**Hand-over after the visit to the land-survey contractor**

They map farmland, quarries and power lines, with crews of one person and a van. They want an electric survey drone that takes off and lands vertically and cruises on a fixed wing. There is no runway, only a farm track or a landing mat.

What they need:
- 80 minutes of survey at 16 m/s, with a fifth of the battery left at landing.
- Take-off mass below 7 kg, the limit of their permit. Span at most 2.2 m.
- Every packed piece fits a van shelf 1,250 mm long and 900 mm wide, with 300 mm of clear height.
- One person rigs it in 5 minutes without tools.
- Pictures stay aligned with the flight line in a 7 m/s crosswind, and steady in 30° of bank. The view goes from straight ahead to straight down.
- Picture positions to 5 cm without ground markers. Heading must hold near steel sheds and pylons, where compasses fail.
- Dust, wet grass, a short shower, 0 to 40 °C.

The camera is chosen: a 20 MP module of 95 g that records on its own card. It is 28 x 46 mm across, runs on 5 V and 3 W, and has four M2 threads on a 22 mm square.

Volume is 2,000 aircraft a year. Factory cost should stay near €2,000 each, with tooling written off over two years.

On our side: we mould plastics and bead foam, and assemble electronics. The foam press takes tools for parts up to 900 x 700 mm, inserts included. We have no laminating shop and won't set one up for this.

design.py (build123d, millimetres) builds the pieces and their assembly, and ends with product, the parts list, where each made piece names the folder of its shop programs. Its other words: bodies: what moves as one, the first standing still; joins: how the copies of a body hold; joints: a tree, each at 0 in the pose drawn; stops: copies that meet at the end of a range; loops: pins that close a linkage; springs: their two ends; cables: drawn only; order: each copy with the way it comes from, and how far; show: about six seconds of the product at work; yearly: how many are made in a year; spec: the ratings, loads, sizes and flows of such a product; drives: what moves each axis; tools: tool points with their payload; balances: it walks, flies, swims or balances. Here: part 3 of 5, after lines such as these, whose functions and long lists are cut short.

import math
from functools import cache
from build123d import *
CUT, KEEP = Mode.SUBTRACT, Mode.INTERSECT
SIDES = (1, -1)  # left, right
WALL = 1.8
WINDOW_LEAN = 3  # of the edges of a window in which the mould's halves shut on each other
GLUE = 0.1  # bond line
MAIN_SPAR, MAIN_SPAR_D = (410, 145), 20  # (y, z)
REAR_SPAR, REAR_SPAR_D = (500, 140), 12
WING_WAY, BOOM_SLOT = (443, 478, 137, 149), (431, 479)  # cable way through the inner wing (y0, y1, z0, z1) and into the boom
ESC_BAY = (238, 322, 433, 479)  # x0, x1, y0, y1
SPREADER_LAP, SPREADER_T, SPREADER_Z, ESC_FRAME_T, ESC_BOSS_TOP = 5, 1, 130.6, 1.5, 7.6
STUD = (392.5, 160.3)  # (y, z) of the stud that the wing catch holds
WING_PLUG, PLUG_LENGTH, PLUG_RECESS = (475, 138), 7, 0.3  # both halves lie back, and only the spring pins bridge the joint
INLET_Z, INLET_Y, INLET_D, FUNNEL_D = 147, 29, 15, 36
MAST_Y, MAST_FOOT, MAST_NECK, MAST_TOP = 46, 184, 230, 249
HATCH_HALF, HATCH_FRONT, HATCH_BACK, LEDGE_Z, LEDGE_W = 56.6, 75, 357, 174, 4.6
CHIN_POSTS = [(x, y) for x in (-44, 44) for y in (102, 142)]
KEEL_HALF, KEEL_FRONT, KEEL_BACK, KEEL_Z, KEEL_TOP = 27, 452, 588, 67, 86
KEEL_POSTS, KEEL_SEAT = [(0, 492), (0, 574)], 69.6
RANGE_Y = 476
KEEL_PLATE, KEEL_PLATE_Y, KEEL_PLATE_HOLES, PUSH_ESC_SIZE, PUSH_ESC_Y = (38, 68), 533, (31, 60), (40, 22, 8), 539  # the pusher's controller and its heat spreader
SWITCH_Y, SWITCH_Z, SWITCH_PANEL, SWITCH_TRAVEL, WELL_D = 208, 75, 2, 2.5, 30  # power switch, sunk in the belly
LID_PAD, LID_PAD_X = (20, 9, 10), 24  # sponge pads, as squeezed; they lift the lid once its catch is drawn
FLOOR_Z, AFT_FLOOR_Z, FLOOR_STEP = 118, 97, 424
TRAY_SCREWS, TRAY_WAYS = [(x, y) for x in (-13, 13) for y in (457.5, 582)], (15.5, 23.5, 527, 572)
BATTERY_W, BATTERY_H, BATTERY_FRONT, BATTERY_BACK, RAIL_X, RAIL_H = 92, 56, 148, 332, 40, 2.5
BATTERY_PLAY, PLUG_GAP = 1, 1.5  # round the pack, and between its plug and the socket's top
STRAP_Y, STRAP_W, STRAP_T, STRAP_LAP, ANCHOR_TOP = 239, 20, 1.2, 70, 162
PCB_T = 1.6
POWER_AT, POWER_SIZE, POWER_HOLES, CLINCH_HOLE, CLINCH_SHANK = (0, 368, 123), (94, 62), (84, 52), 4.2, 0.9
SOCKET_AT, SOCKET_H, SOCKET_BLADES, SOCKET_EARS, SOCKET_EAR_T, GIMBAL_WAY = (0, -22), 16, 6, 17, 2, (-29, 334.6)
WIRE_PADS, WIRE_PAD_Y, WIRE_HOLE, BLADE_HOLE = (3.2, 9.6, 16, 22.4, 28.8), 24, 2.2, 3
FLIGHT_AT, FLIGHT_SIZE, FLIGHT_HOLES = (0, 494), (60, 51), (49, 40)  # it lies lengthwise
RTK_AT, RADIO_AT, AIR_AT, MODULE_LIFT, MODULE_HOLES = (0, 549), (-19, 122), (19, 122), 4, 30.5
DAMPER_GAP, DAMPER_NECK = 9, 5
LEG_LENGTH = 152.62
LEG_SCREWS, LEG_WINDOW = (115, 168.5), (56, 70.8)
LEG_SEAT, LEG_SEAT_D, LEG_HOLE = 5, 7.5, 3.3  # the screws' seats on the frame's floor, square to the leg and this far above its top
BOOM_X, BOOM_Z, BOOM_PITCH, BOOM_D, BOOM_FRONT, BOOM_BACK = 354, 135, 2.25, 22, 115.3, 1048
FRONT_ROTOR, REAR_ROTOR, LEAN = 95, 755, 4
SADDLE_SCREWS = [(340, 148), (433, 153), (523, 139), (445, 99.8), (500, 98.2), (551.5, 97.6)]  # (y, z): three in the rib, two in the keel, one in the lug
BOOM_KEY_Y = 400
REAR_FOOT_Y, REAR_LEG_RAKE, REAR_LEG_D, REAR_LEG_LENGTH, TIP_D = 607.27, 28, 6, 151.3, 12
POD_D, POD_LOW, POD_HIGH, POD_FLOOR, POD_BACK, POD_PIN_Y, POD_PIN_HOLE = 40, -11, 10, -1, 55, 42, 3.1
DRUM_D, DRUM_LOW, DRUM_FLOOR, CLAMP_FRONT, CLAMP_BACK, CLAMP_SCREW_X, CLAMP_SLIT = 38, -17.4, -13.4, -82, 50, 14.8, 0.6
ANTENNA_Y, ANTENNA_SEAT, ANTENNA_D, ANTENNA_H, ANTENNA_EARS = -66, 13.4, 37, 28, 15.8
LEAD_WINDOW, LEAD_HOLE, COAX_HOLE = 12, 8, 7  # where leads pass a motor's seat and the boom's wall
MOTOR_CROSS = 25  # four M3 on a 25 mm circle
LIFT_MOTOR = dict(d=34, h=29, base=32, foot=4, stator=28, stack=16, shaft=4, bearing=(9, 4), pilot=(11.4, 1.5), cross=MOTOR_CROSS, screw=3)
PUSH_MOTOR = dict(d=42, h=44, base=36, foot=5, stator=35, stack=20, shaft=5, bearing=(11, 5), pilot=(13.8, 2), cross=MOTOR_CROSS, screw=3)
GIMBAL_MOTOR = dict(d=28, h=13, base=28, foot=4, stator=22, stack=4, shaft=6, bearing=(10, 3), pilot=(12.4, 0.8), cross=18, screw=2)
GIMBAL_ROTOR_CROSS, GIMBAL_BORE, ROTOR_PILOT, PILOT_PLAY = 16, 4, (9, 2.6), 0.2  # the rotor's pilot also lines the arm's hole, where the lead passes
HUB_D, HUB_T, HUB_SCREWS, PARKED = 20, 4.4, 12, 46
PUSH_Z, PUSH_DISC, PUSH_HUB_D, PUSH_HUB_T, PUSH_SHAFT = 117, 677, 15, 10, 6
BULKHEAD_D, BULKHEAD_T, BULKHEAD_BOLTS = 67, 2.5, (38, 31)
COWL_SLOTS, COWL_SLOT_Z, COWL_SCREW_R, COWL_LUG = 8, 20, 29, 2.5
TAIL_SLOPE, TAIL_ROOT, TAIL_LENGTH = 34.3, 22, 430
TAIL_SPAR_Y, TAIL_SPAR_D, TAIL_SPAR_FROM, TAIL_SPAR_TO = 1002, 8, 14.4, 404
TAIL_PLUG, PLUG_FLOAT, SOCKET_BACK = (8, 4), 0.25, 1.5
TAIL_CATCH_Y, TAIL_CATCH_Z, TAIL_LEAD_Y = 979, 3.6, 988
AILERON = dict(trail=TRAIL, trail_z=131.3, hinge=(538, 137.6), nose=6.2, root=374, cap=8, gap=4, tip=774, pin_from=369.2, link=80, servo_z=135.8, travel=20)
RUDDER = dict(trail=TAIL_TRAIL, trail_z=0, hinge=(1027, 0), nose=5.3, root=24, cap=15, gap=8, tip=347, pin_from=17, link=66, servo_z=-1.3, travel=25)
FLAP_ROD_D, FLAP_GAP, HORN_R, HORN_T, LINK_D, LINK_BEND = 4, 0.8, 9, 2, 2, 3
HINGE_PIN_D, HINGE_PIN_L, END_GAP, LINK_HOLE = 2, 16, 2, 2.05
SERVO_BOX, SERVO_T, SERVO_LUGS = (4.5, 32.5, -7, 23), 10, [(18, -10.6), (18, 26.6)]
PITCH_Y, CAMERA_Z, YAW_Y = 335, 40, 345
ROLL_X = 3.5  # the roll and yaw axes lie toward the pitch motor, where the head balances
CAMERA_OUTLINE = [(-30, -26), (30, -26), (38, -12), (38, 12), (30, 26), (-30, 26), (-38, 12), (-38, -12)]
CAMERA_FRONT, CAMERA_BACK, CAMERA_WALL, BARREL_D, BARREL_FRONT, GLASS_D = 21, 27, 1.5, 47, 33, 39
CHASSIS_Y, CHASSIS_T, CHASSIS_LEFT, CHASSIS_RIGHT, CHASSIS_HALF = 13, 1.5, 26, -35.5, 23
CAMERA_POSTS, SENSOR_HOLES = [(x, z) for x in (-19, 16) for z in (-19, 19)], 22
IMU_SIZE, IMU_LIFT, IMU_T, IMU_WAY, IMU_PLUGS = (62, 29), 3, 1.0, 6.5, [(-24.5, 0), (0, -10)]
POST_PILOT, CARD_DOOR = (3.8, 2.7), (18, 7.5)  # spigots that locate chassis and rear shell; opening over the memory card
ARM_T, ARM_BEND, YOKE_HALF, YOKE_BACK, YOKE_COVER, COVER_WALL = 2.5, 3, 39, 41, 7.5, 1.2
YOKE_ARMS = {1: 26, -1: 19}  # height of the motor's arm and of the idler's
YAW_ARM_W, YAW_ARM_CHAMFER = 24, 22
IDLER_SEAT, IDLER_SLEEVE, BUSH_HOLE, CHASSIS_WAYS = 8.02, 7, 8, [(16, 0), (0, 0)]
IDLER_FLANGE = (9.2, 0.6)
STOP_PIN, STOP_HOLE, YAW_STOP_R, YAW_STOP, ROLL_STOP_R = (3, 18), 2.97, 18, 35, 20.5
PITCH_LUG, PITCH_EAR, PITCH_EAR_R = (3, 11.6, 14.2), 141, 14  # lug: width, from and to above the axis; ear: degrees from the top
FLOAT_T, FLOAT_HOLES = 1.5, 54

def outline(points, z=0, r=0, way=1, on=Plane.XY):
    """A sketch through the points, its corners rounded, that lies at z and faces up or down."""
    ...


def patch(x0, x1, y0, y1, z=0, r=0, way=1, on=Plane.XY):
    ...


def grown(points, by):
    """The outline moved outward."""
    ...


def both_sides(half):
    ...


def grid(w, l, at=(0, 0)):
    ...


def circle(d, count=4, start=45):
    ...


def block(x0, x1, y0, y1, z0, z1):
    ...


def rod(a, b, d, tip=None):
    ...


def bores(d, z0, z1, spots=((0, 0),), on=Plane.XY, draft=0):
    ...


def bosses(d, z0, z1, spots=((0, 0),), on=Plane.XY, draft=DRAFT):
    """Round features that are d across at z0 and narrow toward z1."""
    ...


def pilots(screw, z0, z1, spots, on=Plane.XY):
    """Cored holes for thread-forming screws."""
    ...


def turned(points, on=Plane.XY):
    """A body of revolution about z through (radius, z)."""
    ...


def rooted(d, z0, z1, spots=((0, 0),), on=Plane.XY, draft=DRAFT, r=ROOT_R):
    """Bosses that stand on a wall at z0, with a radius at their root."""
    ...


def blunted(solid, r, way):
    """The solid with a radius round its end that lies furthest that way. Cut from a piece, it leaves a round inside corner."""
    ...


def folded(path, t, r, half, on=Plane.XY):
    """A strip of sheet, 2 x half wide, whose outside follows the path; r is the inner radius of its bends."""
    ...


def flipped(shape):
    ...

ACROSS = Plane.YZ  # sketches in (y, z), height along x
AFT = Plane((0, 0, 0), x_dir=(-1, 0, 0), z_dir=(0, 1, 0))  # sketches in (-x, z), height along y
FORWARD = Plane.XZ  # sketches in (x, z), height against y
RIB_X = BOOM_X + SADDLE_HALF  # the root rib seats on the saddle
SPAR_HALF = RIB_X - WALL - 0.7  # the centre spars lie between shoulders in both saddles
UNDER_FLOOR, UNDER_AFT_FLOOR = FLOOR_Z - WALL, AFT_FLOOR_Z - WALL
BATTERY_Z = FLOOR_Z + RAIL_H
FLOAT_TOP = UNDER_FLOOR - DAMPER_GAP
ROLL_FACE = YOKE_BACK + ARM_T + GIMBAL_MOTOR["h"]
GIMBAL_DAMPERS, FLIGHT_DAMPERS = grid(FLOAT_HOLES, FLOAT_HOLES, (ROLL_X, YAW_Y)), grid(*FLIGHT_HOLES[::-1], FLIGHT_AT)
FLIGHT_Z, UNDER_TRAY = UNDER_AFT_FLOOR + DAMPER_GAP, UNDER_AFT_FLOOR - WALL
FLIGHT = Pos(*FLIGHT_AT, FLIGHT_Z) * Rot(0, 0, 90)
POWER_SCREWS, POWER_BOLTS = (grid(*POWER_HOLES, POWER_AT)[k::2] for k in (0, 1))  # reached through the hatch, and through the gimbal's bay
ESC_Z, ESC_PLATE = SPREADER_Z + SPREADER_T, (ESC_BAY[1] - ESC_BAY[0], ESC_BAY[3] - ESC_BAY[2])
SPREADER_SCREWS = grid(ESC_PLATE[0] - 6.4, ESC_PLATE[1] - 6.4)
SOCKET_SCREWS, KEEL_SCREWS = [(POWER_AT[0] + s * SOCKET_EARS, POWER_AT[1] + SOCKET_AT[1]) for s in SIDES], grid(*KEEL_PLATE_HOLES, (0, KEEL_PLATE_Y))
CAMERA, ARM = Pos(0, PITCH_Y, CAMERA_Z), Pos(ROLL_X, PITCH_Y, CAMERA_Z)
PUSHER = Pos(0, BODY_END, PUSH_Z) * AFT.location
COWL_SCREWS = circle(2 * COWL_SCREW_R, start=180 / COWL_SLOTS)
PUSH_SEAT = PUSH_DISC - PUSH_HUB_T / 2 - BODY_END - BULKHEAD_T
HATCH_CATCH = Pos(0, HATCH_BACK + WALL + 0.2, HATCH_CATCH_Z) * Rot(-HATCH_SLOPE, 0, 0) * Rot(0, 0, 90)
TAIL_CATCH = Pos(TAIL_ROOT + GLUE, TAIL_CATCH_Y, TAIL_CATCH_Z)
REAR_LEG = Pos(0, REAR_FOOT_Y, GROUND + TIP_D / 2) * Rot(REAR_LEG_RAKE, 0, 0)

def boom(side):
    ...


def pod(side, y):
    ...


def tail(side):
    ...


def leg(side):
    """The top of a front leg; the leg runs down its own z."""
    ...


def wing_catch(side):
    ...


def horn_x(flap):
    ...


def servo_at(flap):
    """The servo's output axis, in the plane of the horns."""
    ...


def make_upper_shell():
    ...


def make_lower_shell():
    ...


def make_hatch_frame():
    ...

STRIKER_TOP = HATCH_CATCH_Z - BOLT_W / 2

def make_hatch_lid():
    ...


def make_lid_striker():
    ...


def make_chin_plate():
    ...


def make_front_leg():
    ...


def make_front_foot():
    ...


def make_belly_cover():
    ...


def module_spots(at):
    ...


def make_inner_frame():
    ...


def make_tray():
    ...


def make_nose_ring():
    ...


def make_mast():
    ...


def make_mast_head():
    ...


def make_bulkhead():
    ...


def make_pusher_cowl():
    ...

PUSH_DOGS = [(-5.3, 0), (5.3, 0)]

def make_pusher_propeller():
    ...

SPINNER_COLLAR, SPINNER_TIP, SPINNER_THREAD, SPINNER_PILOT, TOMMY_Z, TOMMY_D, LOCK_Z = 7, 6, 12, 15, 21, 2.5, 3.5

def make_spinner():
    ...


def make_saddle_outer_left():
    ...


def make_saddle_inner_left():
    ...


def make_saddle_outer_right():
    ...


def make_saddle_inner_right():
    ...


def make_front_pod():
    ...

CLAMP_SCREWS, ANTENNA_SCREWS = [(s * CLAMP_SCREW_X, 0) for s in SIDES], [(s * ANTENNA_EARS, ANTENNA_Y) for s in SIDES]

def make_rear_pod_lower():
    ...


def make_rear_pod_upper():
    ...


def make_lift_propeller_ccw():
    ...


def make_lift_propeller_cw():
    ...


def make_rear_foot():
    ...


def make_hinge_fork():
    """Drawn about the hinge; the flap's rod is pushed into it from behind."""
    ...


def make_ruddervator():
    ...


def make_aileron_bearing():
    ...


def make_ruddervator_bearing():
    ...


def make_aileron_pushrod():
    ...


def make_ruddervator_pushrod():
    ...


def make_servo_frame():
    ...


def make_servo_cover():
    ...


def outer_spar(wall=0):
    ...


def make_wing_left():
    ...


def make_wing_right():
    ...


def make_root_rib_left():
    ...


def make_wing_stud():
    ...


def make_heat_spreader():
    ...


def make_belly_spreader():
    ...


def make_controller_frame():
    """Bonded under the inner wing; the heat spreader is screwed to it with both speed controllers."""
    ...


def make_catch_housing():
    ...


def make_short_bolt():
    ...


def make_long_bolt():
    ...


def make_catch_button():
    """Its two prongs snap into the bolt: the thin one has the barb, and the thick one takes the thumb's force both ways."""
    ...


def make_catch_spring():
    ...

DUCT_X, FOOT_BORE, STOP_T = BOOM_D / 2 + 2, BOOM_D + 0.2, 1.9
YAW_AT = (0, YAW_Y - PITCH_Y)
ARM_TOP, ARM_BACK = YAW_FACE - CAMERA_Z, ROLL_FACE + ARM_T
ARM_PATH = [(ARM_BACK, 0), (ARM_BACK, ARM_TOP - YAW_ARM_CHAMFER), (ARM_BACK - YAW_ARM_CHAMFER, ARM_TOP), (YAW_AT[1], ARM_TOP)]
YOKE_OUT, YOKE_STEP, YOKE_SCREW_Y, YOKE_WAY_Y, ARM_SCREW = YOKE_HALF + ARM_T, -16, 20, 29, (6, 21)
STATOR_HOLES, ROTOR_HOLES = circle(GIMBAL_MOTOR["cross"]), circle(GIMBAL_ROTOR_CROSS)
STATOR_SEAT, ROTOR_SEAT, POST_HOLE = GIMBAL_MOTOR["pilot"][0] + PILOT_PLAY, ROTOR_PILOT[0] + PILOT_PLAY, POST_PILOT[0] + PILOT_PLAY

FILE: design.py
STOP_PIN_Y, CAMERA_TOP, POST_TOP = YAW_AT[1] + YAW_STOP_R, -CAMERA_OUTLINE[0][1], CHASSIS_Y + POST_PILOT[1]
BASE_FROM, BASE_TO, IDLER_LUG, MOTOR_LUG = -27, 21, 5, 12
ARM_WAY = Plane(Pos(0, ARM_BACK - YAW_ARM_CHAMFER / 2, ARM_TOP - YAW_ARM_CHAMFER / 2) * Rot(-45, 0, 0))


def camera_notches():
    return bores(GIMBAL_MOTOR["d"] + 1.4, 27, 70, on=ACROSS) + bores(6, -70, -33, on=ACROSS)


def card_notch():
    return Solid.extrude_taper(patch(-CARD_DOOR[0] / 2 - 0.3, CARD_DOOR[0] / 2 + 0.3, CAMERA_TOP - 4, CAMERA_TOP + 2, on=AFT), (0, CARD_DOOR[1], 0), WINDOW_LEAN)


def pitch_ear():
    """In (y, z): the ear on the idler's arm that ends the camera's tilt."""
    return [(-r * math.sin(math.radians(PITCH_EAR + more)), r * math.cos(math.radians(PITCH_EAR + more))) for r, more in ((5, 0), (PITCH_EAR_R, 0), (PITCH_EAR_R, 14), (YOKE_ARMS[-1] / 2, 50))]


def camera_box(way, deep, wall=0):
    """Half of the camera's body, forward (way 1) or aft."""
    rings = ((0, 0), (deep - 4 - wall / 2, 0.4), (deep - wall, 3.4 - wall / 2))
    box = Solid.make_loft([outline(grown(CAMERA_OUTLINE, -wall - inset), way * z, 6 - wall, on=FORWARD).outer_wire() for z, inset in rings], ruled=True)
    return box.fillet(wall, [edge for z, _ in rings[1:] for edge in box.edges().filter_by(Plane.XZ).filter_by_position(Axis.Y, -way * z - 0.1, -way * z + 0.1)]) if wall else box


def make_camera_front():
    with BuildPart() as shell:
        add([camera_box(1, CAMERA_FRONT), *bosses(BARREL_D, CAMERA_FRONT - 5, BARREL_FRONT, on=FORWARD, draft=2)])
        fillet(shell.edges(Select.NEW), CAMERA_WALL / 2)
        barrel_room = bosses(BARREL_D - 2 * CAMERA_WALL, CAMERA_FRONT - 5, BARREL_FRONT - 2.4, on=FORWARD, draft=2)[0]
        add([camera_box(1, CAMERA_FRONT, CAMERA_WALL), blunted(barrel_room, CAMERA_WALL / 2, (0, -1, 0))], mode=CUT)
        add(bores(GLASS_D + 0.2, BARREL_FRONT - 1.2, BARREL_FRONT, on=FORWARD) + bores(GLASS_D - 3, 25, BARREL_FRONT, on=FORWARD), mode=CUT)
        add(rooted(5.6, CAMERA_FRONT - CAMERA_WALL, -CHASSIS_Y, CAMERA_POSTS, FORWARD, 0.55) + bosses(POST_PILOT[0], -CHASSIS_Y, -POST_TOP, CAMERA_POSTS, FORWARD))
        add(block(0.2 - YOKE_OUT, 1.6 - CAMERA_OUTLINE[2][0], -PITCH_LUG[0], 0, *PITCH_LUG[1:]))
        add(pilots(2.2, -POST_TOP, 9 - POST_TOP, CAMERA_POSTS, FORWARD) + camera_notches(), mode=CUT)
    return shell.part


def make_camera_rear():
    seat = CHASSIS_Y + CHASSIS_T
    with BuildPart() as shell:
        add(camera_box(-1, CAMERA_BACK))
        add(camera_box(-1, CAMERA_BACK, CAMERA_WALL), mode=CUT)
        add(rooted(7, CAMERA_WALL - CAMERA_BACK, -seat, CAMERA_POSTS, FORWARD, 0.6))
        add(bosses(4.7, -CAMERA_BACK, -POST_TOP - 1.6, CAMERA_POSTS, FORWARD, 0.6) + bores(POST_HOLE, -seat, -POST_TOP - 0.1, CAMERA_POSTS, FORWARD), mode=CUT)
        add([*bores(2.4, -seat, -seat - 4, CAMERA_POSTS, FORWARD), *camera_notches(), card_notch()], mode=CUT)
        extrude([patch(-9, 7, z - 0.7, z + 0.7, 2 - CAMERA_BACK, 0.5, -1, FORWARD) for z in (-8, -4, 0, 4, 8)], 3, mode=CUT)  # vents
    return shell.part

def make_card_door():
    """Drawn down from the camera's top; the beads at its ends catch under the rear shell."""
    w, l = CARD_DOOR[0] / 2 - 0.15, CARD_DOOR[1] - 0.05
    half = [(w, -2.7), (w + 0.9, -2), (w + 0.9, -1.7), (w, -1.7), (w, 0)]
    with BuildPart() as door:
        extrude(patch(-w - 2, w + 2, -1.5, l + 3.5, 0, 1.5), 1)  # its long edge lifts under a fingernail
        extrude(outline(both_sides(half), -l, on=FORWARD), l - 0.05)
    return door.part


def make_camera_chassis():
    back = CHASSIS_Y + CHASSIS_T
    with BuildPart() as chassis:
        extrude(patch(BASE_FROM, BASE_TO, -CHASSIS_HALF, CHASSIS_HALF, -back, 2, on=FORWARD), CHASSIS_T)
        add(folded([(CHASSIS_RIGHT, 0), (CHASSIS_RIGHT, back), (0, back)], CHASSIS_T, CHASSIS_T, IDLER_LUG))
        add(folded([(CHASSIS_LEFT, 0), (CHASSIS_LEFT, back), (0, back)], CHASSIS_T, CHASSIS_T, MOTOR_LUG))
        add(bores(2 * IDLER_LUG, CHASSIS_RIGHT, CHASSIS_RIGHT + CHASSIS_T, on=ACROSS) + bores(2 * MOTOR_LUG, CHASSIS_LEFT - CHASSIS_T, CHASSIS_LEFT, on=ACROSS))
        add(bores(CLINCH_HOLE, -40, -30, on=ACROSS) + bores(ROTOR_SEAT, 20, 30, on=ACROSS) + bores(2.2, 20, 30, ROTOR_HOLES, ACROSS), mode=CUT)
        add(bores(POST_HOLE, -20, -10, CAMERA_POSTS, FORWARD) + bores(2.2, -20, -10, grid(SENSOR_HOLES, SENSOR_HOLES), FORWARD) + bores(BUSH_HOLE, -20, -10, CHASSIS_WAYS, FORWARD), mode=CUT)
    return chassis.part


def make_yoke():
    back = YOKE_BACK + ARM_T
    with BuildPart() as yoke:
        for s, high in YOKE_ARMS.items():
            add(folded([(s * YOKE_OUT, 0), (s * YOKE_OUT, back), (YOKE_STEP, back)], ARM_T, ARM_BEND, high / 2))
            add(bores(high, s * YOKE_HALF, s * YOKE_OUT, on=ACROSS))
        extrude(outline(pitch_ear(), -YOKE_OUT, on=ACROSS), ARM_T)
        add([*bores(IDLER_SEAT, -45, -35, on=ACROSS), rod((-YOKE_OUT, 0, 0), (0.4 - YOKE_OUT, 0, 0), IDLER_SEAT + 0.6, IDLER_SEAT - 0.2)], mode=CUT)  # seat of an MF85 bearing
        add(bores(2.2, 35, 45, STATOR_HOLES, ACROSS) + bores(STATOR_SEAT, 35, 45, on=ACROSS) + bores(BUSH_HOLE, 35, 45, [(YOKE_WAY_Y, 0)], ACROSS), mode=CUT)
        add(bores(2, -45, 45, [(YOKE_SCREW_Y, 0)], ACROSS), mode=CUT)
        add(bores(2.2, -50, -35, [(ROLL_X + x, z) for x, z in ROTOR_HOLES], FORWARD) + bores(ROTOR_SEAT, -50, -35, [(ROLL_X, 0)], FORWARD), mode=CUT)
    return yoke.part


def yoke_cover(high):
    """Drawn with its rim on z = 0 and the pitch axis at the origin."""
    r, end, spot = high / 2, YOKE_BACK - ARM_BEND, [(YOKE_SCREW_Y, 0)]
    with BuildPart() as cover:
        for wall, mode in ((0, Mode.ADD), (COVER_WALL, CUT)):
            with BuildSketch():
                with Locations(((end - r) / 2, 0)):
                    SlotOverall(end + r - 2 * wall, high - 2 * wall)
            extrude(amount=YOKE_COVER - wall, taper=3, mode=mode)
        fillet(cover.edges(Select.LAST).group_by(Axis.Z)[-1], COVER_WALL / 2)
        add(rooted(6.6, YOKE_COVER - COVER_WALL, 0, spot))
        add(bosses(4.4, YOKE_COVER, 1.5, spot) + bores(2.2, 0, 2, spot), mode=CUT)
    return cover.part


def make_pitch_motor_cover():
    return yoke_cover(YOKE_ARMS[1])


def make_idler_cover():
    return yoke_cover(YOKE_ARMS[-1])


def make_yaw_arm():
    with BuildPart() as arm:
        add(folded(ARM_PATH, ARM_T, ARM_BEND, YAW_ARM_W / 2, ACROSS))
        add(bores(YAW_ARM_W, -ARM_BACK, -ROLL_FACE, on=FORWARD) + bores(YAW_ARM_W, ARM_TOP - ARM_T, ARM_TOP, [YAW_AT]))
        add(bores(2.2, -70, -50, STATOR_HOLES, FORWARD) + bores(STATOR_SEAT, -70, -50, on=FORWARD) + bores(2, -70, -50, [ARM_SCREW], FORWARD), mode=CUT)
        add(bores(2.2, 45, 60, [(x, y + YAW_AT[1]) for x, y in ROTOR_HOLES]) + bores(ROTOR_SEAT, 45, 60, [YAW_AT]) + bores(BUSH_HOLE, -4, 1, on=ARM_WAY), mode=CUT)
        add(bores(STOP_HOLE, 45, 60, [(0, STOP_PIN_Y)]) + bores(STOP_HOLE, -70, -50, [(0, ROLL_STOP_R)], FORWARD), mode=CUT)
    return arm.part


def behind_arm(offset):
    """All that lies inside the yaw arm's back, moved outward by the offset."""
    knee = ARM_TOP - YAW_ARM_CHAMFER + 0.414 * offset
    return Solid.extrude(outline([(ARM_BACK + offset, -60), (ARM_BACK + offset, knee), (ARM_BACK + offset - 70, knee + 70), (-30, knee + 70), (-30, -60)], -60, on=ACROSS), (120, 0, 0))


def make_yaw_arm_cover():
    r, top, start, deep = YAW_ARM_W / 2 + 0.8, ARM_TOP - 1, ARM_BACK - YAW_ARM_CHAMFER - 2, YOKE_COVER + 1
    skin, room = ((Solid.extrude_taper(patch(wall - r, r - wall, wall - r, top - wall, -start, 10 - wall, -1, FORWARD), (0, 34, 0), 1.2) & behind_arm(deep - wall)).solid() for wall in (0, COVER_WALL))
    back = [face for face in room.faces() if face.normal_at().Y > 0.5]
    with BuildPart() as cover:
        add(skin)
        add(room.fillet(COVER_WALL / 2, ShapeList(back).edges()), mode=CUT)
        add(behind_arm(0), mode=CUT)
        add(rooted(6.6, COVER_WALL - ARM_BACK - deep, -ARM_BACK, [ARM_SCREW], FORWARD))
        add(bosses(4.4, -ARM_BACK - YOKE_COVER - 1, -ARM_BACK - 1.5, [ARM_SCREW], FORWARD) + bores(2.2, -ARM_BACK, -ARM_BACK - 2, [ARM_SCREW], FORWARD), mode=CUT)
    return cover.part


def make_damper_plate():
    with BuildPart() as plate:
        with BuildSketch():
            RectangleRounded(FLOAT_HOLES + 12, FLOAT_HOLES + 12, 6)
            with GridLocations(FLOAT_HOLES, FLOAT_HOLES, 2, 2):
                Circle(DAMPER_NECK / 2, mode=CUT)
            with PolarLocations(FLOAT_HOLES / 2 - 3, 3, 180, 270):
                Circle(6, mode=CUT)
            with Locations(*STATOR_HOLES):
                Circle(1.1, mode=CUT)
            Circle(STATOR_SEAT / 2, mode=CUT)
            SlotArc(Edge.make_circle(YAW_STOP_R, start_angle=91 - YAW_STOP, end_angle=89 + YAW_STOP), STOP_PIN[0] + 0.6, mode=CUT)
        extrude(amount=FLOAT_T)
    return plate.part


# ---------------------------------------------------------------- circuit boards, bare
def bare_board(size, holes, d, t=PCB_T):
    with BuildPart() as board:
        with BuildSketch():
            RectangleRounded(*size, 3)
            with GridLocations(*holes, 2, 2):
                Circle(d / 2, mode=CUT)
        extrude(amount=t)
    return board.part


def blade_spots(side):
    return [(SOCKET_AT[0] + side * SOCKET_BLADES + dx, SOCKET_AT[1]) for dx in (-2.2, 2.2)]


def make_power_board():
    with BuildPart() as board:
        add(bare_board(POWER_SIZE, POWER_HOLES, 2.4))
        add(bores(CLINCH_HOLE, -1, 3, grid(*POWER_HOLES)[1::2]) + bores(2.4, -1, 3, [(s * SOCKET_EARS, SOCKET_AT[1]) for s in SIDES]), mode=CUT)
        add(bores(BLADE_HOLE, -1, 3, [spot for side in SIDES for spot in blade_spots(side)]), mode=CUT)
        add(bores(WIRE_HOLE, -1, 3, [(side * x, WIRE_PAD_Y) for side in SIDES for x in WIRE_PADS]), mode=CUT)
    return board.part


def make_flight_board():
    return bare_board(FLIGHT_SIZE, FLIGHT_HOLES, DAMPER_NECK)


def make_gimbal_board():
    with BuildPart() as board:
        add(bare_board(IMU_SIZE, (SENSOR_HOLES, SENSOR_HOLES), 2.2, IMU_T))
        add(bores(IMU_WAY, -1, 3, [(-x, z) for x, z in CHASSIS_WAYS]), mode=CUT)  # the leads' plugs pass here
    return board.part


# ---------------------------------------------------------------- bought: carbon tubes
def tube(d, wall, length, lead_in=0):
    with BuildPart() as stock:
        with BuildSketch():
            Circle(d / 2)
            if wall:
                Circle(d / 2 - wall, mode=CUT)
        extrude(amount=length)
        if lead_in:
            chamfer(stock.edges().filter_by(GeomType.CIRCLE), lead_in)
    return stock.part


def make_outer_spar():
    with BuildPart() as spar:
        add(outer_spar())
        chamfer(spar.edges().sort_by(Axis.X)[0], 0.5)
        add(outer_spar(1), mode=CUT)
    return spar.part


@cache
def make_boom_left():
    lean = Rot(0, LEAN, 0)
    with BuildPart() as shaft:
        add(rod((0, BOOM_FRONT, 0), (0, BOOM_BACK, 0), BOOM_D))
        chamfer(shaft.edges().filter_by(GeomType.CIRCLE), 0.5)
        add(rod((0, BOOM_FRONT, 0), (0, BOOM_BACK, 0), BOOM_D - 2), mode=CUT)
        add([lean * hole for hole in bores(POD_PIN_HOLE, -15, 15, [(0, FRONT_ROTOR + POD_PIN_Y)]) + bores(COAX_HOLE, 5, 15, [(0, REAR_ROTOR + ANTENNA_Y)]) + bores(LEAD_HOLE, -15, -5, [(0, REAR_ROTOR - LEAD_WINDOW)])], mode=CUT)
        extrude(patch(-6.5, 6.5, *BOOM_SLOT, 5, 6), 10, mode=CUT)  # the cables enter under the saddle
        add(bores(4, -15, -5, [(BOOM_KEY_Y, 0)], ACROSS), mode=CUT)
        add(Rot(0, TAIL_SLOPE, 0) * bores(6, -15, -5, [(TAIL_CATCH_Y, TAIL_CATCH_Z)], ACROSS)[0], mode=CUT)
        add(Rot(0, TAIL_SLOPE, 0) * block(-1.55, 1.55, BOOM_BACK - SOCKET_BACK - 2, BOOM_BACK, -15, -5), mode=CUT)  # stops and clocks the socket
    return shaft.part


def make_boom_right():
    return flipped(make_boom_left())


# ---------------------------------------------------------------- bought: outrunner motors, standing on their base
def cap_thickness(m):
    return m["screw"] + 1


def spigot(d, z0, z1):
    return turned([(0, z0), (d / 2, z0), (d / 2, z1 - math.copysign(0.3, z1 - z0)), (d / 2 - 0.3, z1), (0, z1)])


def motor_base(m):
    (seat, wide), top = m["bearing"], m["h"] - cap_thickness(m) - 0.5
    with BuildPart() as base:
        with BuildSketch():
            Circle(m["base"] / 2)
            if m["screw"] > 2:
                with PolarLocations(m["base"] / 2 - 2, 4):  # open between the four arms
                    Circle(5.5, mode=CUT)
        extrude(amount=m["foot"])
        add([*bores(seat + 2.4, 0, top), spigot(m["pilot"][0], 0, -m["pilot"][1])])
        add(bores(seat - 1.5, 0, top) + bores(seat, -3, 1.5 + wide) + bores(seat, top - wide, top) + bores(m["screw"], 0, m["foot"], circle(m["cross"])), mode=CUT)
    return base.part


def motor_windings(m):
    low, high = m["foot"] + 0.8, m["h"] - cap_thickness(m) - 0.5
    overhang = (high - low - m["stack"]) / 2
    with BuildPart() as stator:
        add(bores(m["stator"] - 2, low, high) + bores(m["stator"], low + overhang, high - overhang))
        add(bores(m["bearing"][0] + 2.4, 0, m["h"]), mode=CUT)
        with PolarLocations(0.47 * m["stator"], 12):  # between the coils
            Box(0.3 * m["stator"], 0.045 * m["stator"], 3 * m["h"], mode=CUT)
    return stator.part


def motor_magnets(m):
    with BuildPart() as magnets:
        add(bores(m["d"] - 2.2, m["foot"] + 1.2, m["h"] - cap_thickness(m) - 0.4))
        add(bores(m["stator"] + 0.5, 0, m["h"]), mode=CUT)
        with PolarLocations(m["stator"] / 2, 14):  # fourteen poles in their cage
            Box(2, 0.9, 3 * m["h"], mode=CUT)
    return magnets.part


def motor_bearing(m):
    return tube(m["bearing"][0], (m["bearing"][0] - m["shaft"]) / 2 - 0.02, m["bearing"][1])


def motor_bell(m):
    r, under_cap = m["d"] / 2, m["h"] - cap_thickness(m)
    with BuildPart() as bell:
        add(turned([(0, 0.3), (m["shaft"] / 2 + 1, 0.3), (m["shaft"] / 2 + 1, 1.4), (m["shaft"] / 2, 1.4), (m["shaft"] / 2, under_cap), (r - 1.1, under_cap), (r - 1.1, m["foot"] + 0.5),
                    (r, m["foot"] + 0.5), (r, m["h"] - 1.5), (r - 1.5, m["h"]), (0, m["h"])]))  # the collar at its foot is the circlip
        if m["screw"] > 2:
            add(bores(0.14 * m["d"], under_cap, m["h"], circle(0.76 * m["d"], 8, 22.5)), mode=CUT)
    return bell.part


def make_lift_bell():
    h = LIFT_MOTOR["h"]
    with BuildPart() as bell:
        add([motor_bell(LIFT_MOTOR), *bores(LIFT_MOTOR["shaft"], h, h + 3.5)])
        add(bores(3, h - cap_thickness(LIFT_MOTOR), h, circle(HUB_SCREWS, 2, 0)), mode=CUT)
    return bell.part


def make_pusher_bell():
    with BuildPart() as bell:
        add([motor_bell(PUSH_MOTOR), *bores(PUSH_HUB_D - 1, PUSH_MOTOR["h"], PUSH_SEAT), *bores(PUSH_SHAFT, PUSH_SEAT, PUSH_SEAT + PUSH_HUB_T + 10), *bores(1.5, PUSH_SEAT, PUSH_SEAT + 3, PUSH_DOGS)])
    return bell.part


def make_pusher_encoder():
    """It reads a magnet on the shaft's end."""
    d, high = PUSH_MOTOR["pilot"]
    with BuildPart() as encoder:
        add(spigot(d - 0.8, -high, -high - 5))
    return encoder.part


def make_gimbal_bell():
    h = GIMBAL_MOTOR["h"]
    with BuildPart() as bell:
        add([motor_bell(GIMBAL_MOTOR), spigot(ROTOR_PILOT[0], h, h + ROTOR_PILOT[1])])
        add(bores(2, h - cap_thickness(GIMBAL_MOTOR), h, ROTOR_HOLES) + bores(GIMBAL_BORE, 0, h + ROTOR_PILOT[1]), mode=CUT)
    return bell.part


# ---------------------------------------------------------------- bought: servos, electrics, optics
def make_servo_case():
    x0, x1, y0, y1 = SERVO_BOX
    with BuildPart() as case:
        extrude(patch(y0, y1, -SERVO_T / 2, SERVO_T / 2, x0, 1.2, on=ACROSS), x1 - x0)
        extrude(patch(SERVO_LUGS[0][0] - 5, SERVO_LUGS[0][0] + 5, SERVO_LUGS[0][1] - 2.8, SERVO_LUGS[1][1] + 2.8, -1, 2), 2)
        add(bores(2.3, -2, 2, SERVO_LUGS) + bores(5.1, x0, x0 + 4, on=ACROSS), mode=CUT)
    return case.part


def make_servo_output():
    """The spline with its horn and the horn's screw."""
    with BuildPart() as output:
        add(bores(5, 0, SERVO_BOX[0] + 3.9, on=ACROSS) + bores(8, 0, 3.9, on=ACROSS) + bores(4, -1.2, 0, on=ACROSS) + bores(5.2, 0, HORN_T, [(0, -HORN_R)], ACROSS))
        extrude(outline([(-3.6, 0), (-2.6, -HORN_R), (2.6, -HORN_R), (3.6, 0)], on=ACROSS), HORN_T)
        add(bores(LINK_HOLE, -1, 3, [(0, -HORN_R)], ACROSS), mode=CUT)
    return output.part


def make_battery():
    r, socket_y, socket_z, top = BATTERY_W / 2, POWER_AT[1] + SOCKET_AT[1], POWER_AT[2] + PCB_T, BATTERY_Z + BATTERY_H
    with BuildPart() as pack:
        extrude(patch(-r, r, BATTERY_Z, top, -BATTERY_BACK, 4, on=FORWARD), BATTERY_BACK - BATTERY_FRONT)
        extrude(patch(-18, 18, BATTERY_BACK - 5, socket_y + 4.5, socket_z + SOCKET_H + PLUG_GAP, 2), 28)  # holds the plug, which mates as the pack is lowered
        extrude([patch(x - 4, x + 4, socket_y - 1, socket_y + 1, socket_z + 7) for x in (-SOCKET_BLADES, SOCKET_BLADES)], SOCKET_H + PLUG_GAP - 7)
        add(folded([(BATTERY_BACK - y, top + z) for y, z in ((76, -2), (68, 11), (16, 11), (8, -2))], 1.5, 2, 9, ACROSS))  # webbing handle
    return pack.part


def make_battery_socket():
    with BuildPart() as socket:
        extrude(patch(-13, 13, -4.5, 4.5, 0, 1.5), SOCKET_H)
        extrude(patch(-SOCKET_EARS - 3, SOCKET_EARS + 3, -3, 3, 0, 2.5), SOCKET_EAR_T)  # screwed through the board to the frame
        add(bores(2.4, 0, SOCKET_EAR_T, [(s * SOCKET_EARS, 0) for s in SIDES]), mode=CUT)
        extrude([patch(x - 4.05, x + 4.05, -1.02, 1.02, 6) for x in (-SOCKET_BLADES, SOCKET_BLADES)], SOCKET_H, mode=CUT)
    return socket.part


def webbing(path):
    return folded(path, STRAP_T, 0.4, STRAP_W / 2, FORWARD.offset(-STRAP_Y))


def make_strap_anchor():
    """It lies under the frame's floor, and its looped ends stand up beside the pack."""
    with BuildPart() as anchor:
        add(webbing(both_sides([(BATTERY_W / 2 + STRAP_T, z) for z in (ANCHOR_TOP, UNDER_FLOOR - STRAP_T)])))
    return anchor.part


def make_battery_strap():
    r, top = BATTERY_W / 2 + 2 * STRAP_T, BATTERY_Z + BATTERY_H + STRAP_T
    buckle = r - 14
    with BuildPart() as strap:
        add(webbing(both_sides([(r, ANCHOR_TOP - 15), (r, top)])))
        add(block(buckle - STRAP_LAP, buckle, STRAP_Y - STRAP_W / 2, STRAP_Y + STRAP_W / 2, top, top + STRAP_T))  # its end is drawn back through the buckle
        extrude(patch(buckle, buckle + 8, STRAP_Y - STRAP_W / 2 - 2.5, STRAP_Y + STRAP_W / 2 + 2.5, top - STRAP_T, 2), 3 * STRAP_T)
    return strap.part


def make_lid_pad():
    w, l, h = LID_PAD
    with BuildPart() as pad:
        extrude(patch(-w / 2, w / 2, -l, 0, -0.3), h + 0.3)
    return pad.part


def make_switch_body():
    """A 16 mm panel push button; its head seats on z = 0."""
    with BuildPart() as body:
        add(turned([(0, -26), (7, -26), (7, -15), (8, -15), (8, 0), (9, 0), (9, 1.2), (8.2, 2), (7.2, 2), (7.2, 1.75), (6.1, 1.75), (6.1, -0.6 - SWITCH_TRAVEL), (0, -0.6 - SWITCH_TRAVEL)]))
        extrude([patch(x - 0.25, x + 0.25, y - 1.4, y + 1.4, -26, way=-1) for x, y in [(0, 0), *circle(8, 4, 0)]], 7)
    return body.part


def make_switch_button():
    with BuildPart() as cap:
        add(spigot(12, -0.5, 2.3))
    return cap.part


def make_switch_nut():
    with BuildPart() as nut:
        with BuildSketch(Plane.XY.offset(-SWITCH_PANEL)):
            RegularPolygon(9, 6, major_radius=False)
            Circle(8.04, mode=CUT)
        extrude(amount=-3)
    return nut.part


def speed_controller(length, wide, high):
    with BuildPart() as controller:
        extrude(patch(-length / 2, length / 2, -wide / 2, wide / 2, 0, 1), 2)  # heat sink
        extrude(patch(2 - length / 2, length / 2 - 2, 0.5 - wide / 2, wide / 2 - 0.5, 2, 1.5), high - 2)
    return controller.part


def module(w, can, nozzles=()):
    with BuildPart() as board:
        extrude(patch(-w / 2, w / 2, -18.5, 18.5, 0, 2), PCB_T)
        extrude(patch(3 - w / 2, w / 2 - 3, -11, 11, PCB_T, 0.5), can)
        add(bores(2.4, 0, PCB_T, module_spots((0, 0))), mode=CUT)
        if nozzles:
            add(bores(2, PCB_T + can, PCB_T + can + 4, nozzles))
    return board.part


def make_range_sensor():
    with BuildPart() as sensor:
        extrude(patch(-12, 12, -6, 6, 0, 2), 8)
        add(bores(5.8, -1.5, 0, [(-5, 0), (5, 0)]))
    return sensor.part


def make_antenna():
    r = ANTENNA_D / 2
    with BuildPart() as radome:
        add(turned([(0, 0), (r, 0), (r, 11), (r - 2, 13), (r - 2.6, ANTENNA_H), (0, ANTENNA_H)]))
        fillet(radome.edges().group_by(Axis.Z)[-1], 2)
        add(bores(2.5, 0, 5, [(s * ANTENNA_EARS, 0) for s in SIDES]), mode=CUT)
    return radome.part


def make_damper():
    neck, top = DAMPER_NECK / 2, DAMPER_GAP + PCB_T
    with BuildPart() as ball:
        add(turned([(1, -WALL - 1.2), (3, -WALL - 1.2), (3.8, -WALL), (neck, -WALL), (neck, 0), (4, 0), (4, 1), (3.2, 1.6), (4.8, DAMPER_GAP / 2), (3.2, DAMPER_GAP - 1.6), (4, DAMPER_GAP - 1),
                    (4, DAMPER_GAP), (neck, DAMPER_GAP), (neck, top), (3.8, top), (3, top + 1.2), (1, top + 1.2)]))
    return ball.part


def make_camera_module():
    """Body with recorder and card slot, stand-offs, lens and hood; drawn with the lens along +z from the chassis. It balances on the pitch axis."""
    spots = grid(SENSOR_HOLES, SENSOR_HOLES)
    with BuildPart() as camera:
        extrude(patch(-15.5, 12.5, -CHASSIS_HALF, CHASSIS_HALF, 3, 2), 14)
        add(bores(4, 0, 3, spots))
        add(turned([(0, 17), (12, 17), (12, 30), (17, 40), (17, 43), (16.2, 43), (16.2, 40.2), (13, 35), (11.5, 35), (11.5, 32), (8, 31), (8, 30), (0, 31.5)]))
        add(bores(2, 0, 6, spots), mode=CUT)
        extrude(patch(-5.7, 5.7, CHASSIS_HALF - 1.5, CHASSIS_HALF, CHASSIS_Y - CARD_DOOR[1] / 2 - 0.6), 1.2, mode=CUT)  # mouth of the microSD slot
    return camera.part


def make_idler_outer_ring():
    with BuildPart() as ring:
        add([tube(8, 0.9, ARM_T), Pos(0, 0, ARM_T - IDLER_FLANGE[1]) * tube(IDLER_FLANGE[0], 1.5, IDLER_FLANGE[1])])
    return ring.part


def wing_connector(pins):
    """One half of the three-pole connector at the wing break: the socket has flat pads, the plug spring pins."""
    with BuildPart() as plug:
        extrude(patch(-5, 5, -2.5, 2.5, 0, 0.6), PLUG_LENGTH)
        if pins:
            add(bores(1.2, 0, -2 * PLUG_RECESS, [(x, 0) for x in (-2.54, 0, 2.54)]))
    return plug.part


def make_boom_socket():
    """Drawn forward from the boom's end. Its live contacts lie at the bottom of the recess."""
    w, h = (side / 2 + 0.1 for side in TAIL_PLUG)
    with BuildPart() as socket:
        add(bores(BOOM_D - 2.1, -SOCKET_BACK, -SOCKET_BACK - 9))
        add(block(-1.5, 1.5, 0, 0.2 - BOOM_D / 2, -SOCKET_BACK, -SOCKET_BACK - 2))
        extrude(patch(-w, w, -h, h, -SOCKET_BACK, 0.6, -1), 4.5, mode=CUT)
        extrude(patch(-w - 0.8, w + 0.8, -h - 0.8, h + 0.8, -SOCKET_BACK, 1.4, -1), 0.8, taper=45, mode=CUT)
    return socket.part


def make_tail_plug():
    """It floats between its flanges in the foot's end wall, so that the boom alone carries the tail."""
    w, h = (side / 2 for side in TAIL_PLUG)
    with BuildPart() as plug:
        extrude(patch(-w, w, -h, h, -SOCKET_BACK - 4, 0.6), 12.5)
        extrude([patch(-w - 1.5, w + 1.5, -h - 1.5, h + 1.5, z, 1) for z in (-1, STOP_T)], 1.05)
    return plug.part


# ---------------------------------------------------------------- bought: fasteners
def screw(d, length, head, high, point=0.3, socket=False):
    with BuildPart() as bolt_:
        tip = 0.1 * d if point > 1 else d / 2 - point
        crown = (head / 2 - 0.25, high) if high >= d else (0.3 * head, high)
        add(turned([(0, -length), (tip, -length), (d / 2, point - length), (d / 2, 0), (head / 2, 0), (head / 2, 0.9 * high if high >= d else 0.2 * high if socket else 0.5 * high), crown, (0, high)]))
        if socket:
            extrude(outline(circle(0.8 * d, 6), high, way=-1), 0.55 * high, mode=CUT)
        else:
            extrude([patch(-w, w, -l, l, high, way=-1) for w, l in ((0.25 * head, 0.06 * head), (0.06 * head, 0.25 * head))], 0.5 * high, mode=CUT)
    return bolt_.part


def tapping_screw(d, length):
    return screw(d, length, *{2.2: (4.2, 1.8), 2.9: (5.5, 2.4)}[d], point=0.8 * d)


def pan_screw(d, length):
    return screw(d, length, 2 * d, {2: 1.6, 2.5: 2.1}[d], 0.12 * d)


def button_screw(d, length):
    return screw(d, length, 1.9 * d, 0.55 * d, 0.12 * d, socket=True)


def make_set_screw():
    with BuildPart() as grub:
        add(turned([(0, -6), (1.15, -6), (1.5, -5.64), (1.5, 0), (0, 0)]))
        extrude(outline(circle(1.73, 6), 0, way=-1), 2, mode=CUT)
    return grub.part


def make_lock_nut():
    with BuildPart() as nut:
        extrude(outline(circle(6.35, 6, 0)), 2.4)
        add(rod((0, 0, 2.4), (0, 0, 4), 5.2, 4.4))
        add(bores(3, 0, 4), mode=CUT)
    return nut.part


def make_cable_bush(sheet):
    r = BUSH_HOLE / 2
    with BuildPart() as bush:
        add(turned([(r - 0.7, -sheet), (r - 0.03, -sheet), (r - 0.03, 0), (r + 1, 0), (r + 1, 0.5), (r - 0.3, 0.5), (r - 0.7, -0.3)]))
    return bush.part


def make_insert(d):
    with BuildPart() as insert:
        add(bores(d + 1, 0, -4))
        add(bores(d, 0, -4), mode=CUT)
    return insert.part


def make_clinch_nut():
    with BuildPart() as nut:
        add(bores(6.3, 0, 1.5) + bores(CLINCH_HOLE, -CLINCH_SHANK, 0))
        add(bores(2.5, -1, 2), mode=CUT)
    return nut.part


def dowel(d, length):
    return tube(d, 0, length, 0.1 * d)


# ---------------------------------------------------------------- where the repeated groups sit
UPSIDE_DOWN = Rot(0, 180, 0)
ROTORS = ("front left", "front right", "rear left", "rear right")
LIFT_SEATS = [pod(s, FRONT_ROTOR) * Pos(0, 0, POD_FLOOR) for s in SIDES] + [pod(s, REAR_ROTOR) * Pos(0, 0, DRUM_FLOOR) * UPSIDE_DOWN for s in SIDES]
LIFT_BELLS = [seat * Rot(0, 0, s * PARKED) for seat, s in zip(LIFT_SEATS, SIDES * 2)]
LIFT_HUBS = [bell * Pos(0, 0, LIFT_MOTOR["h"] + HUB_T / 2) * turn for bell, turn in zip(LIFT_BELLS, (Rot(), Rot(), UPSIDE_DOWN, UPSIDE_DOWN))]
SEAT_WALLS = (2, 2, 2.2, 2.2)
PUSH_BASE = PUSHER * Pos(0, 0, BULKHEAD_T)
PUSH_HUB = Pos(0, PUSH_DISC, PUSH_Z) * FORWARD.location
GIMBAL_AXES = ("gimbal yaw", "gimbal roll", "gimbal pitch")
GIMBAL_SEATS = [Pos(ROLL_X, YAW_Y, FLOAT_TOP - FLOAT_T) * UPSIDE_DOWN, ARM * Pos(0, ROLL_FACE, 0) * FORWARD.location, CAMERA * Pos(YOKE_HALF, 0, 0) * Rot(0, -90, 0)]
STATOR_WALLS = (FLOAT_T, ARM_T, ARM_T)
CHASSIS_BACK = CAMERA * Pos(0, CHASSIS_Y + CHASSIS_T, 0) * AFT.location
IDLER = CAMERA * Rot(0, -90, 0)
YOKE_COVERS = [CAMERA * Plane((s * YOKE_OUT, 0, 0), x_dir=(0, 1, 0), z_dir=(s, 0, 0)).location for s in SIDES]
SHORT_BUSHES = [CHASSIS_BACK * Pos(-x, z, 0) for x, z in CHASSIS_WAYS]
LONG_BUSHES = [ARM * ARM_WAY.location, YOKE_COVERS[0] * Pos(YOKE_WAY_Y, 0, 0)]  # in the yaw arm, and in the yoke
STOP_PINS = [ARM * Pos(0, STOP_PIN_Y, ARM_TOP - ARM_T), ARM * Pos(0, ARM_BACK, ROLL_STOP_R) * FORWARD.location]
SURFACES = ("left aileron", "right aileron", "left ruddervator", "right ruddervator")
FLAPS = [(Pos(), 1, AILERON), (Pos(), -1, AILERON), (tail(1), -1, RUDDER), (tail(-1), 1, RUDDER)]  # frame, the way from root to tip, sizes
CATCH_NAMES = ("left wing catch", "right wing catch", "left tail catch", "right tail catch", "hatch catch")
CATCHES = [wing_catch(1), wing_catch(-1), tail(1) * Pos(-TAIL_ROOT - GLUE, TAIL_CATCH_Y, TAIL_CATCH_Z) * Rot(0, 0, 180), tail(-1) * TAIL_CATCH, HATCH_CATCH]
ESC_X, ESC_Y = (ESC_BAY[0] + ESC_BAY[1]) / 2, (ESC_BAY[2] + ESC_BAY[3]) / 2
ESC_SPOTS = [(s * ESC_X, ESC_Y + dy) for s in SIDES for dy in (-11, 11)]
PUSH_ESC = Pos(0, PUSH_ESC_Y, KEEL_Z + SPREADER_T) * Rot(0, 0, 90)
SWITCH = Pos(0, SWITCH_Y, SWITCH_Z) * UPSIDE_DOWN
NOZZLES = [(0, -3), (0, 3)]  # of the airspeed sensor: total and static pressure
MODULES = [Pos(*RTK_AT, UNDER_AFT_FLOOR + MODULE_LIFT), Pos(*RADIO_AT, FLOOR_Z + MODULE_LIFT), Pos(*AIR_AT, FLOOR_Z + MODULE_LIFT)]


def spanwise(frame, hand, x, y, z):
    """A place whose z runs along the span, away from the root."""
    return frame * Pos(hand * x, y, z) * Rot(0, hand * 90, 0)


def at_servo(frame, hand, flap, aft=0):
    """The servo's output axis; x runs away from the root and z stays up."""
    x, y, z = servo_at(flap)
    return frame * Pos(hand * x, y + aft, z) * Rot(0, 0, 90 - 90 * hand)


def link_ends(flap):
    return [(y, z - HORN_R) for y, z in (tuple(servo_at(flap))[1:], flap["hinge"])]


def at_link(frame, hand, flap):
    (y0, z0), (y1, z1) = link_ends(flap)
    return frame * Pos(hand * horn_x(flap), (y0 + y1) / 2, (z0 + z1) / 2) * Rot(math.degrees(math.atan2(z1 - z0, y1 - y0)), 0, 0) * Rot(0, 0, 90 - 90 * hand)


def bearing_heights(m):
    return 1.5, m["h"] - cap_thickness(m) - 0.5 - m["bearing"][1]


def spots_on(place, spots, z, turn=Rot()):
    return [place * Pos(x, y, z) * turn for x, y in spots]


if __name__ == "__main__":
    small_screw, long_screw, frame_screw = tapping_screw(2.2, 6.5), tapping_screw(2.2, 9.5), tapping_screw(2.9, 9.5)
    leg_screw, motor_screw, through_bolt, cowl_screw = tapping_screw(2.9, 13), button_screw(3, 6), pan_screw(2.5, 10), button_screw(2.5, 5)
    blade_screw, antenna_screw, lock_nut = screw(3, 8, 5.5, 3, 0.36, socket=True), pan_screw(2.5, 20), make_lock_nut()
    m2 = {length: pan_screw(2, length) for length in (4, 5, 8, 10)}
    lift = [build(LIFT_MOTOR) for build in (motor_base, motor_windings, motor_bearing, motor_magnets)] + [make_lift_bell()]
    push = [build(PUSH_MOTOR) for build in (motor_base, motor_windings, motor_bearing, motor_magnets)] + [make_pusher_bell()]
    gimbal = [build(GIMBAL_MOTOR) for build in (motor_base, motor_windings, motor_bearing, motor_magnets)] + [make_gimbal_bell()]
    front_leg, front_foot, rear_foot, damper, wing_spreader, controller = make_front_leg(), make_front_foot(), make_rear_foot(), make_damper(), make_heat_spreader(), speed_controller(38, 20, 7)
    front_pod, pod_lower, pod_upper, antenna, clockwise = make_front_pod(), make_rear_pod_lower(), make_rear_pod_upper(), make_antenna(), make_lift_propeller_cw()
    servo_case, servo_output, servo_frame, servo_cover = make_servo_case(), make_servo_output(), make_servo_frame(), make_servo_cover()
    housing, short_bolt, long_bolt, button, spring = make_catch_housing(), make_short_bolt(), make_long_bolt(), make_catch_button(), make_catch_spring()
    wing_spar, wing_stud, boom_socket, tail_plug = make_outer_spar(), make_wing_stud(), make_boom_socket(), make_tail_plug()
    wing_socket, wing_plug, hinge_fork, hinge_pin = wing_connector(False), wing_connector(True), make_hinge_fork(), dowel(HINGE_PIN_D, HINGE_PIN_L)
    ruddervator, aileron_bearing, rudder_bearing = make_ruddervator(), make_aileron_bearing(), make_ruddervator_bearing()
    aileron_link, rudder_link, keeper, spacer, pod_pin = make_aileron_pushrod(), make_ruddervator_pushrod(), tube(5, 1.5, 0.6), tube(4, 0.9, IMU_LIFT), dowel(3, 26)

    aileron_rod, rudder_rod = (tube(FLAP_ROD_D, (FLAP_ROD_D - LINK_HOLE) / 2, flap["tip"] - flap["root"]) for flap in (AILERON, RUDDER))
    rear_leg, tail_tube = tube(REAR_LEG_D, 0, REAR_LEG_LENGTH, 0.5), tube(TAIL_SPAR_D, 1, TAIL_SPAR_TO - TAIL_SPAR_FROM, 0.3)
    short_bush, long_bush, clinch_nut, esc_frame = make_cable_bush(CHASSIS_T), make_cable_bush(ARM_T), make_clinch_nut(), make_controller_frame()
    small_insert, large_insert, stop_pin, lid_pad = make_insert(2), make_insert(3), dowel(*STOP_PIN), make_lid_pad()
    saddles = [Pos(s * BOOM_X, 0, 0) for s in SIDES]
    over = Rot(180, 0, 0)

    assembly = Compound(children=[
        Pos() * make_lower_shell(),  # Lower shell-1
        Pos() * make_upper_shell(),  # Upper shell-1
        Pos() * make_inner_frame(),  # Inner frame-1
        spanwise(Pos(), 1, -SPAR_HALF, *MAIN_SPAR) * tube(MAIN_SPAR_D, 1, 2 * SPAR_HALF, 0.35),  # Main spar-1
        spanwise(Pos(), 1, -SPAR_HALF, *REAR_SPAR) * tube(REAR_SPAR_D, 1, 2 * SPAR_HALF, 0.35),  # Rear spar-1
        Pos() * make_hatch_frame(),  # Hatch frame-1
        Pos() * make_hatch_lid(),  # Hatch lid-1
        Pos(0, HATCH_BACK, STRIKER_TOP) * make_lid_striker(),  # Lid striker-1
        *[Pos(s * LID_PAD_X, HATCH_BACK - 0.6, LEDGE_Z + WALL) * lid_pad for s in SIDES],  # Lid pad
        Pos() * make_chin_plate(),  # Chin plate-1
        *[place * long_screw for place in spots_on(Pos(), CHIN_POSTS, FLOOR_Z)],  # Chin screw
        *[leg(s) * front_leg for s in SIDES],  # Front leg
        *[leg(s) * Pos(0, 0, 1.5 - LEG_LENGTH) * front_foot for s in SIDES],  # Front foot
        *[leg(s) * Pos(0, y, LEG_SEAT) * leg_screw for s in SIDES for y in LEG_SCREWS],  # Leg screw
        Pos() * make_belly_cover(),  # Belly cover-1
        *[place * frame_screw for place in spots_on(Pos(), KEEL_POSTS, KEEL_SEAT, over)],  # Belly screw
        Pos(0, INLET_Y, INLET_Z) * AFT.location * make_nose_ring(),  # Nose ring-1
        Pos(0, MAST_Y, MAST_FOOT) * make_mast(),  # Mast-1
        Pos(0, MAST_Y, MAST_NECK) * make_mast_head(),  # Mast head-1
        Pos() * make_battery(),  # Battery-1
        Pos() * make_strap_anchor(),  # Strap anchor-1
        Pos() * make_battery_strap(),  # Battery strap-1
        Pos(*POWER_AT) * make_power_board(),  # Power board-1
        Pos(*POWER_AT) * Pos(*SOCKET_AT, PCB_T) * make_battery_socket(),  # Battery socket-1
        *[place * long_screw for place in spots_on(Pos(), SOCKET_SCREWS, POWER_AT[2] + PCB_T + SOCKET_EAR_T)],  # Socket screw
        SWITCH * make_switch_body(),  # Power switch body-1
        SWITCH * make_switch_button(),  # Power switch button-1
        SWITCH * make_switch_nut(),  # Power switch nut-1
        *[place * small_screw for place in spots_on(Pos(), POWER_SCREWS, POWER_AT[2] + PCB_T)],  # Board screw
        *[place * clinch_nut for place in spots_on(Pos(), POWER_BOLTS, POWER_AT[2] + PCB_T)],  # Board nut
        *[place * through_bolt for place in spots_on(Pos(), POWER_BOLTS, UNDER_FLOOR, over)],  # Board bolt
        Pos() * make_tray(),  # Tray-1
        *[place * small_screw for place in spots_on(Pos(), TRAY_SCREWS, UNDER_TRAY, over)],  # Tray screw
        FLIGHT * make_flight_board(),  # Flight board-1
        *[place * damper for place in spots_on(Pos(), FLIGHT_DAMPERS, UNDER_AFT_FLOOR)],  # Board damper
        MODULES[0] * module(28, 4),  # RTK receiver-1
        MODULES[1] * module(28, 4),  # Data radio-1
        MODULES[2] * module(22, 7, NOZZLES),  # Airspeed sensor-1
        *[place * small_screw for at in MODULES for place in spots_on(at, module_spots((0, 0)), PCB_T)],  # Module screw
        Pos(0, RANGE_Y, KEEL_Z + WALL) * make_range_sensor(),  # Range sensor-1
        *[Pos(s * ESC_X, ESC_Y, ESC_Z) * esc_frame for s in SIDES],  # Controller frame
        *[Pos(s * ESC_X, ESC_Y, SPREADER_Z) * wing_spreader for s in SIDES],  # Heat spreader
        *[place * small_screw for s in SIDES for place in spots_on(Pos(s * ESC_X, ESC_Y), SPREADER_SCREWS, SPREADER_Z, over)],  # Spreader screw
        *[place * controller for place in spots_on(Pos(), ESC_SPOTS, ESC_Z)],  # Speed controller
        Pos(0, KEEL_PLATE_Y, KEEL_Z) * make_belly_spreader(),  # Belly spreader-1
        *[place * small_screw for place in spots_on(Pos(), KEEL_SCREWS, KEEL_Z, over)],  # Belly spreader screw
        PUSH_ESC * speed_controller(*PUSH_ESC_SIZE),  # Pusher controller-1
        PUSHER * make_bulkhead(),  # Bulkhead-1
        *[place * motor_screw for place in spots_on(PUSHER, grid(*BULKHEAD_BOLTS), BULKHEAD_T)],  # Bulkhead bolt
        *[place * large_insert for place in spots_on(PUSHER, grid(*BULKHEAD_BOLTS), 0)],  # Bulkhead insert
        PUSH_BASE * push[0],  # Pusher motor base-1
        PUSH_BASE * push[1],  # Pusher motor windings-1
        *[PUSH_BASE * Pos(0, 0, z) * push[2] for z in bearing_heights(PUSH_MOTOR)],  # Pusher motor bearing
        PUSH_BASE * make_pusher_encoder(),  # Pusher motor encoder-1
        PUSH_BASE * push[3],  # Pusher motor magnets-1
        PUSH_BASE * push[4],  # Pusher motor bell-1
        *[place * motor_screw for place in spots_on(PUSHER, circle(MOTOR_CROSS), 0, over)],  # Pusher screw
        PUSHER * make_pusher_cowl(),  # Pusher cowl-1
        *[place * cowl_screw for place in spots_on(PUSHER, COWL_SCREWS, BULKHEAD_T + COWL_LUG)],  # Cowl screw
        PUSH_HUB * make_pusher_propeller(),  # Pusher propeller-1
        PUSH_BASE * Pos(0, 0, PUSH_SEAT + PUSH_HUB_T) * make_spinner(),  # Spinner-1
        PUSH_BASE * Pos(PUSH_SHAFT / 2 + 6, 0, PUSH_SEAT + PUSH_HUB_T + LOCK_Z) * Rot(0, 90, 0) * make_set_screw(),  # Spinner screw-1
        saddles[0] * make_saddle_inner_left(),  # Saddle inner left-1
        saddles[0] * make_saddle_outer_left(),  # Saddle outer left-1
        saddles[1] * make_saddle_inner_right(),  # Saddle inner right-1
        saddles[1] * make_saddle_outer_right(),  # Saddle outer right-1
        *[spanwise(Pos(), s, BOOM_X + 2.2, y, z) * long_screw for s in SIDES for y, z in SADDLE_SCREWS],  # Saddle screw
        *[spanwise(Pos(), s, RIB_X, *STUD) * wing_stud for s in SIDES],  # Wing stud
        *[spanwise(Pos(), s, RIB_X - WALL, *STUD) * Rot(180, 0, 30) * lock_nut for s in SIDES],  # Stud nut
        *[spanwise(Pos(), s, RIB_X - PLUG_RECESS - PLUG_LENGTH, *WING_PLUG) * Rot(0, 0, 90) * wing_socket for s in SIDES],  # Wing socket
        boom(1) * make_boom_left(),  # Boom left-1
        boom(-1) * make_boom_right(),  # Boom right-1
        *[place * REAR_LEG * rear_leg for place in saddles],  # Rear leg
        *[place * REAR_LEG * rear_foot for place in saddles],  # Rear foot
        *[pod(s, FRONT_ROTOR) * front_pod for s in SIDES],  # Front pod
        *[pod(s, FRONT_ROTOR) * Pos(0, POD_PIN_Y, -13) * pod_pin for s in SIDES],  # Pod pin
        *[pod(s, REAR_ROTOR) * pod_lower for s in SIDES],  # Rear pod lower
        *[pod(s, REAR_ROTOR) * pod_upper for s in SIDES],  # Rear pod upper
        *[place * long_screw for s in SIDES for place in spots_on(pod(s, REAR_ROTOR), CLAMP_SCREWS, 4)],  # Pod screw
        *[pod(s, REAR_ROTOR) * Pos(0, ANTENNA_Y, ANTENNA_SEAT) * antenna for s in SIDES],  # GNSS antenna
        *[place * antenna_screw for s in SIDES for place in spots_on(pod(s, REAR_ROTOR), ANTENNA_SCREWS, -3, over)],  # Antenna screw
        *[tail(s) * Pos(0, BOOM_BACK, 0) * AFT.location * boom_socket for s in SIDES],  # Boom socket
        *[seat * lift[0] for seat in LIFT_SEATS],  # Lift motor base
        *[seat * lift[1] for seat in LIFT_SEATS],  # Lift motor windings
        *[seat * Pos(0, 0, z) * lift[2] for seat in LIFT_SEATS for z in bearing_heights(LIFT_MOTOR)],  # Lift motor bearing
        *[bell * lift[3] for bell in LIFT_BELLS],  # Lift motor magnets
        *[bell * lift[4] for bell in LIFT_BELLS],  # Lift motor bell
        *[place * motor_screw for seat, wall in zip(LIFT_SEATS, SEAT_WALLS) for place in spots_on(seat, circle(MOTOR_CROSS), -wall, over)],  # Motor screw
        *[LIFT_HUBS[k] * clockwise for k in (0, 3)],  # Lift propeller CW
        *[LIFT_HUBS[k] * make_lift_propeller_ccw() for k in (1, 2)],  # Lift propeller CCW
        *[place * blade_screw for bell in LIFT_BELLS for place in spots_on(bell, circle(HUB_SCREWS, 2, 0), LIFT_MOTOR["h"] + HUB_T)],  # Propeller screw
        Pos() * make_wing_left(),  # Wing left-1
        Pos() * make_wing_right(),  # Wing right-1
        Pos() * make_root_rib_left(),  # Root rib left-1
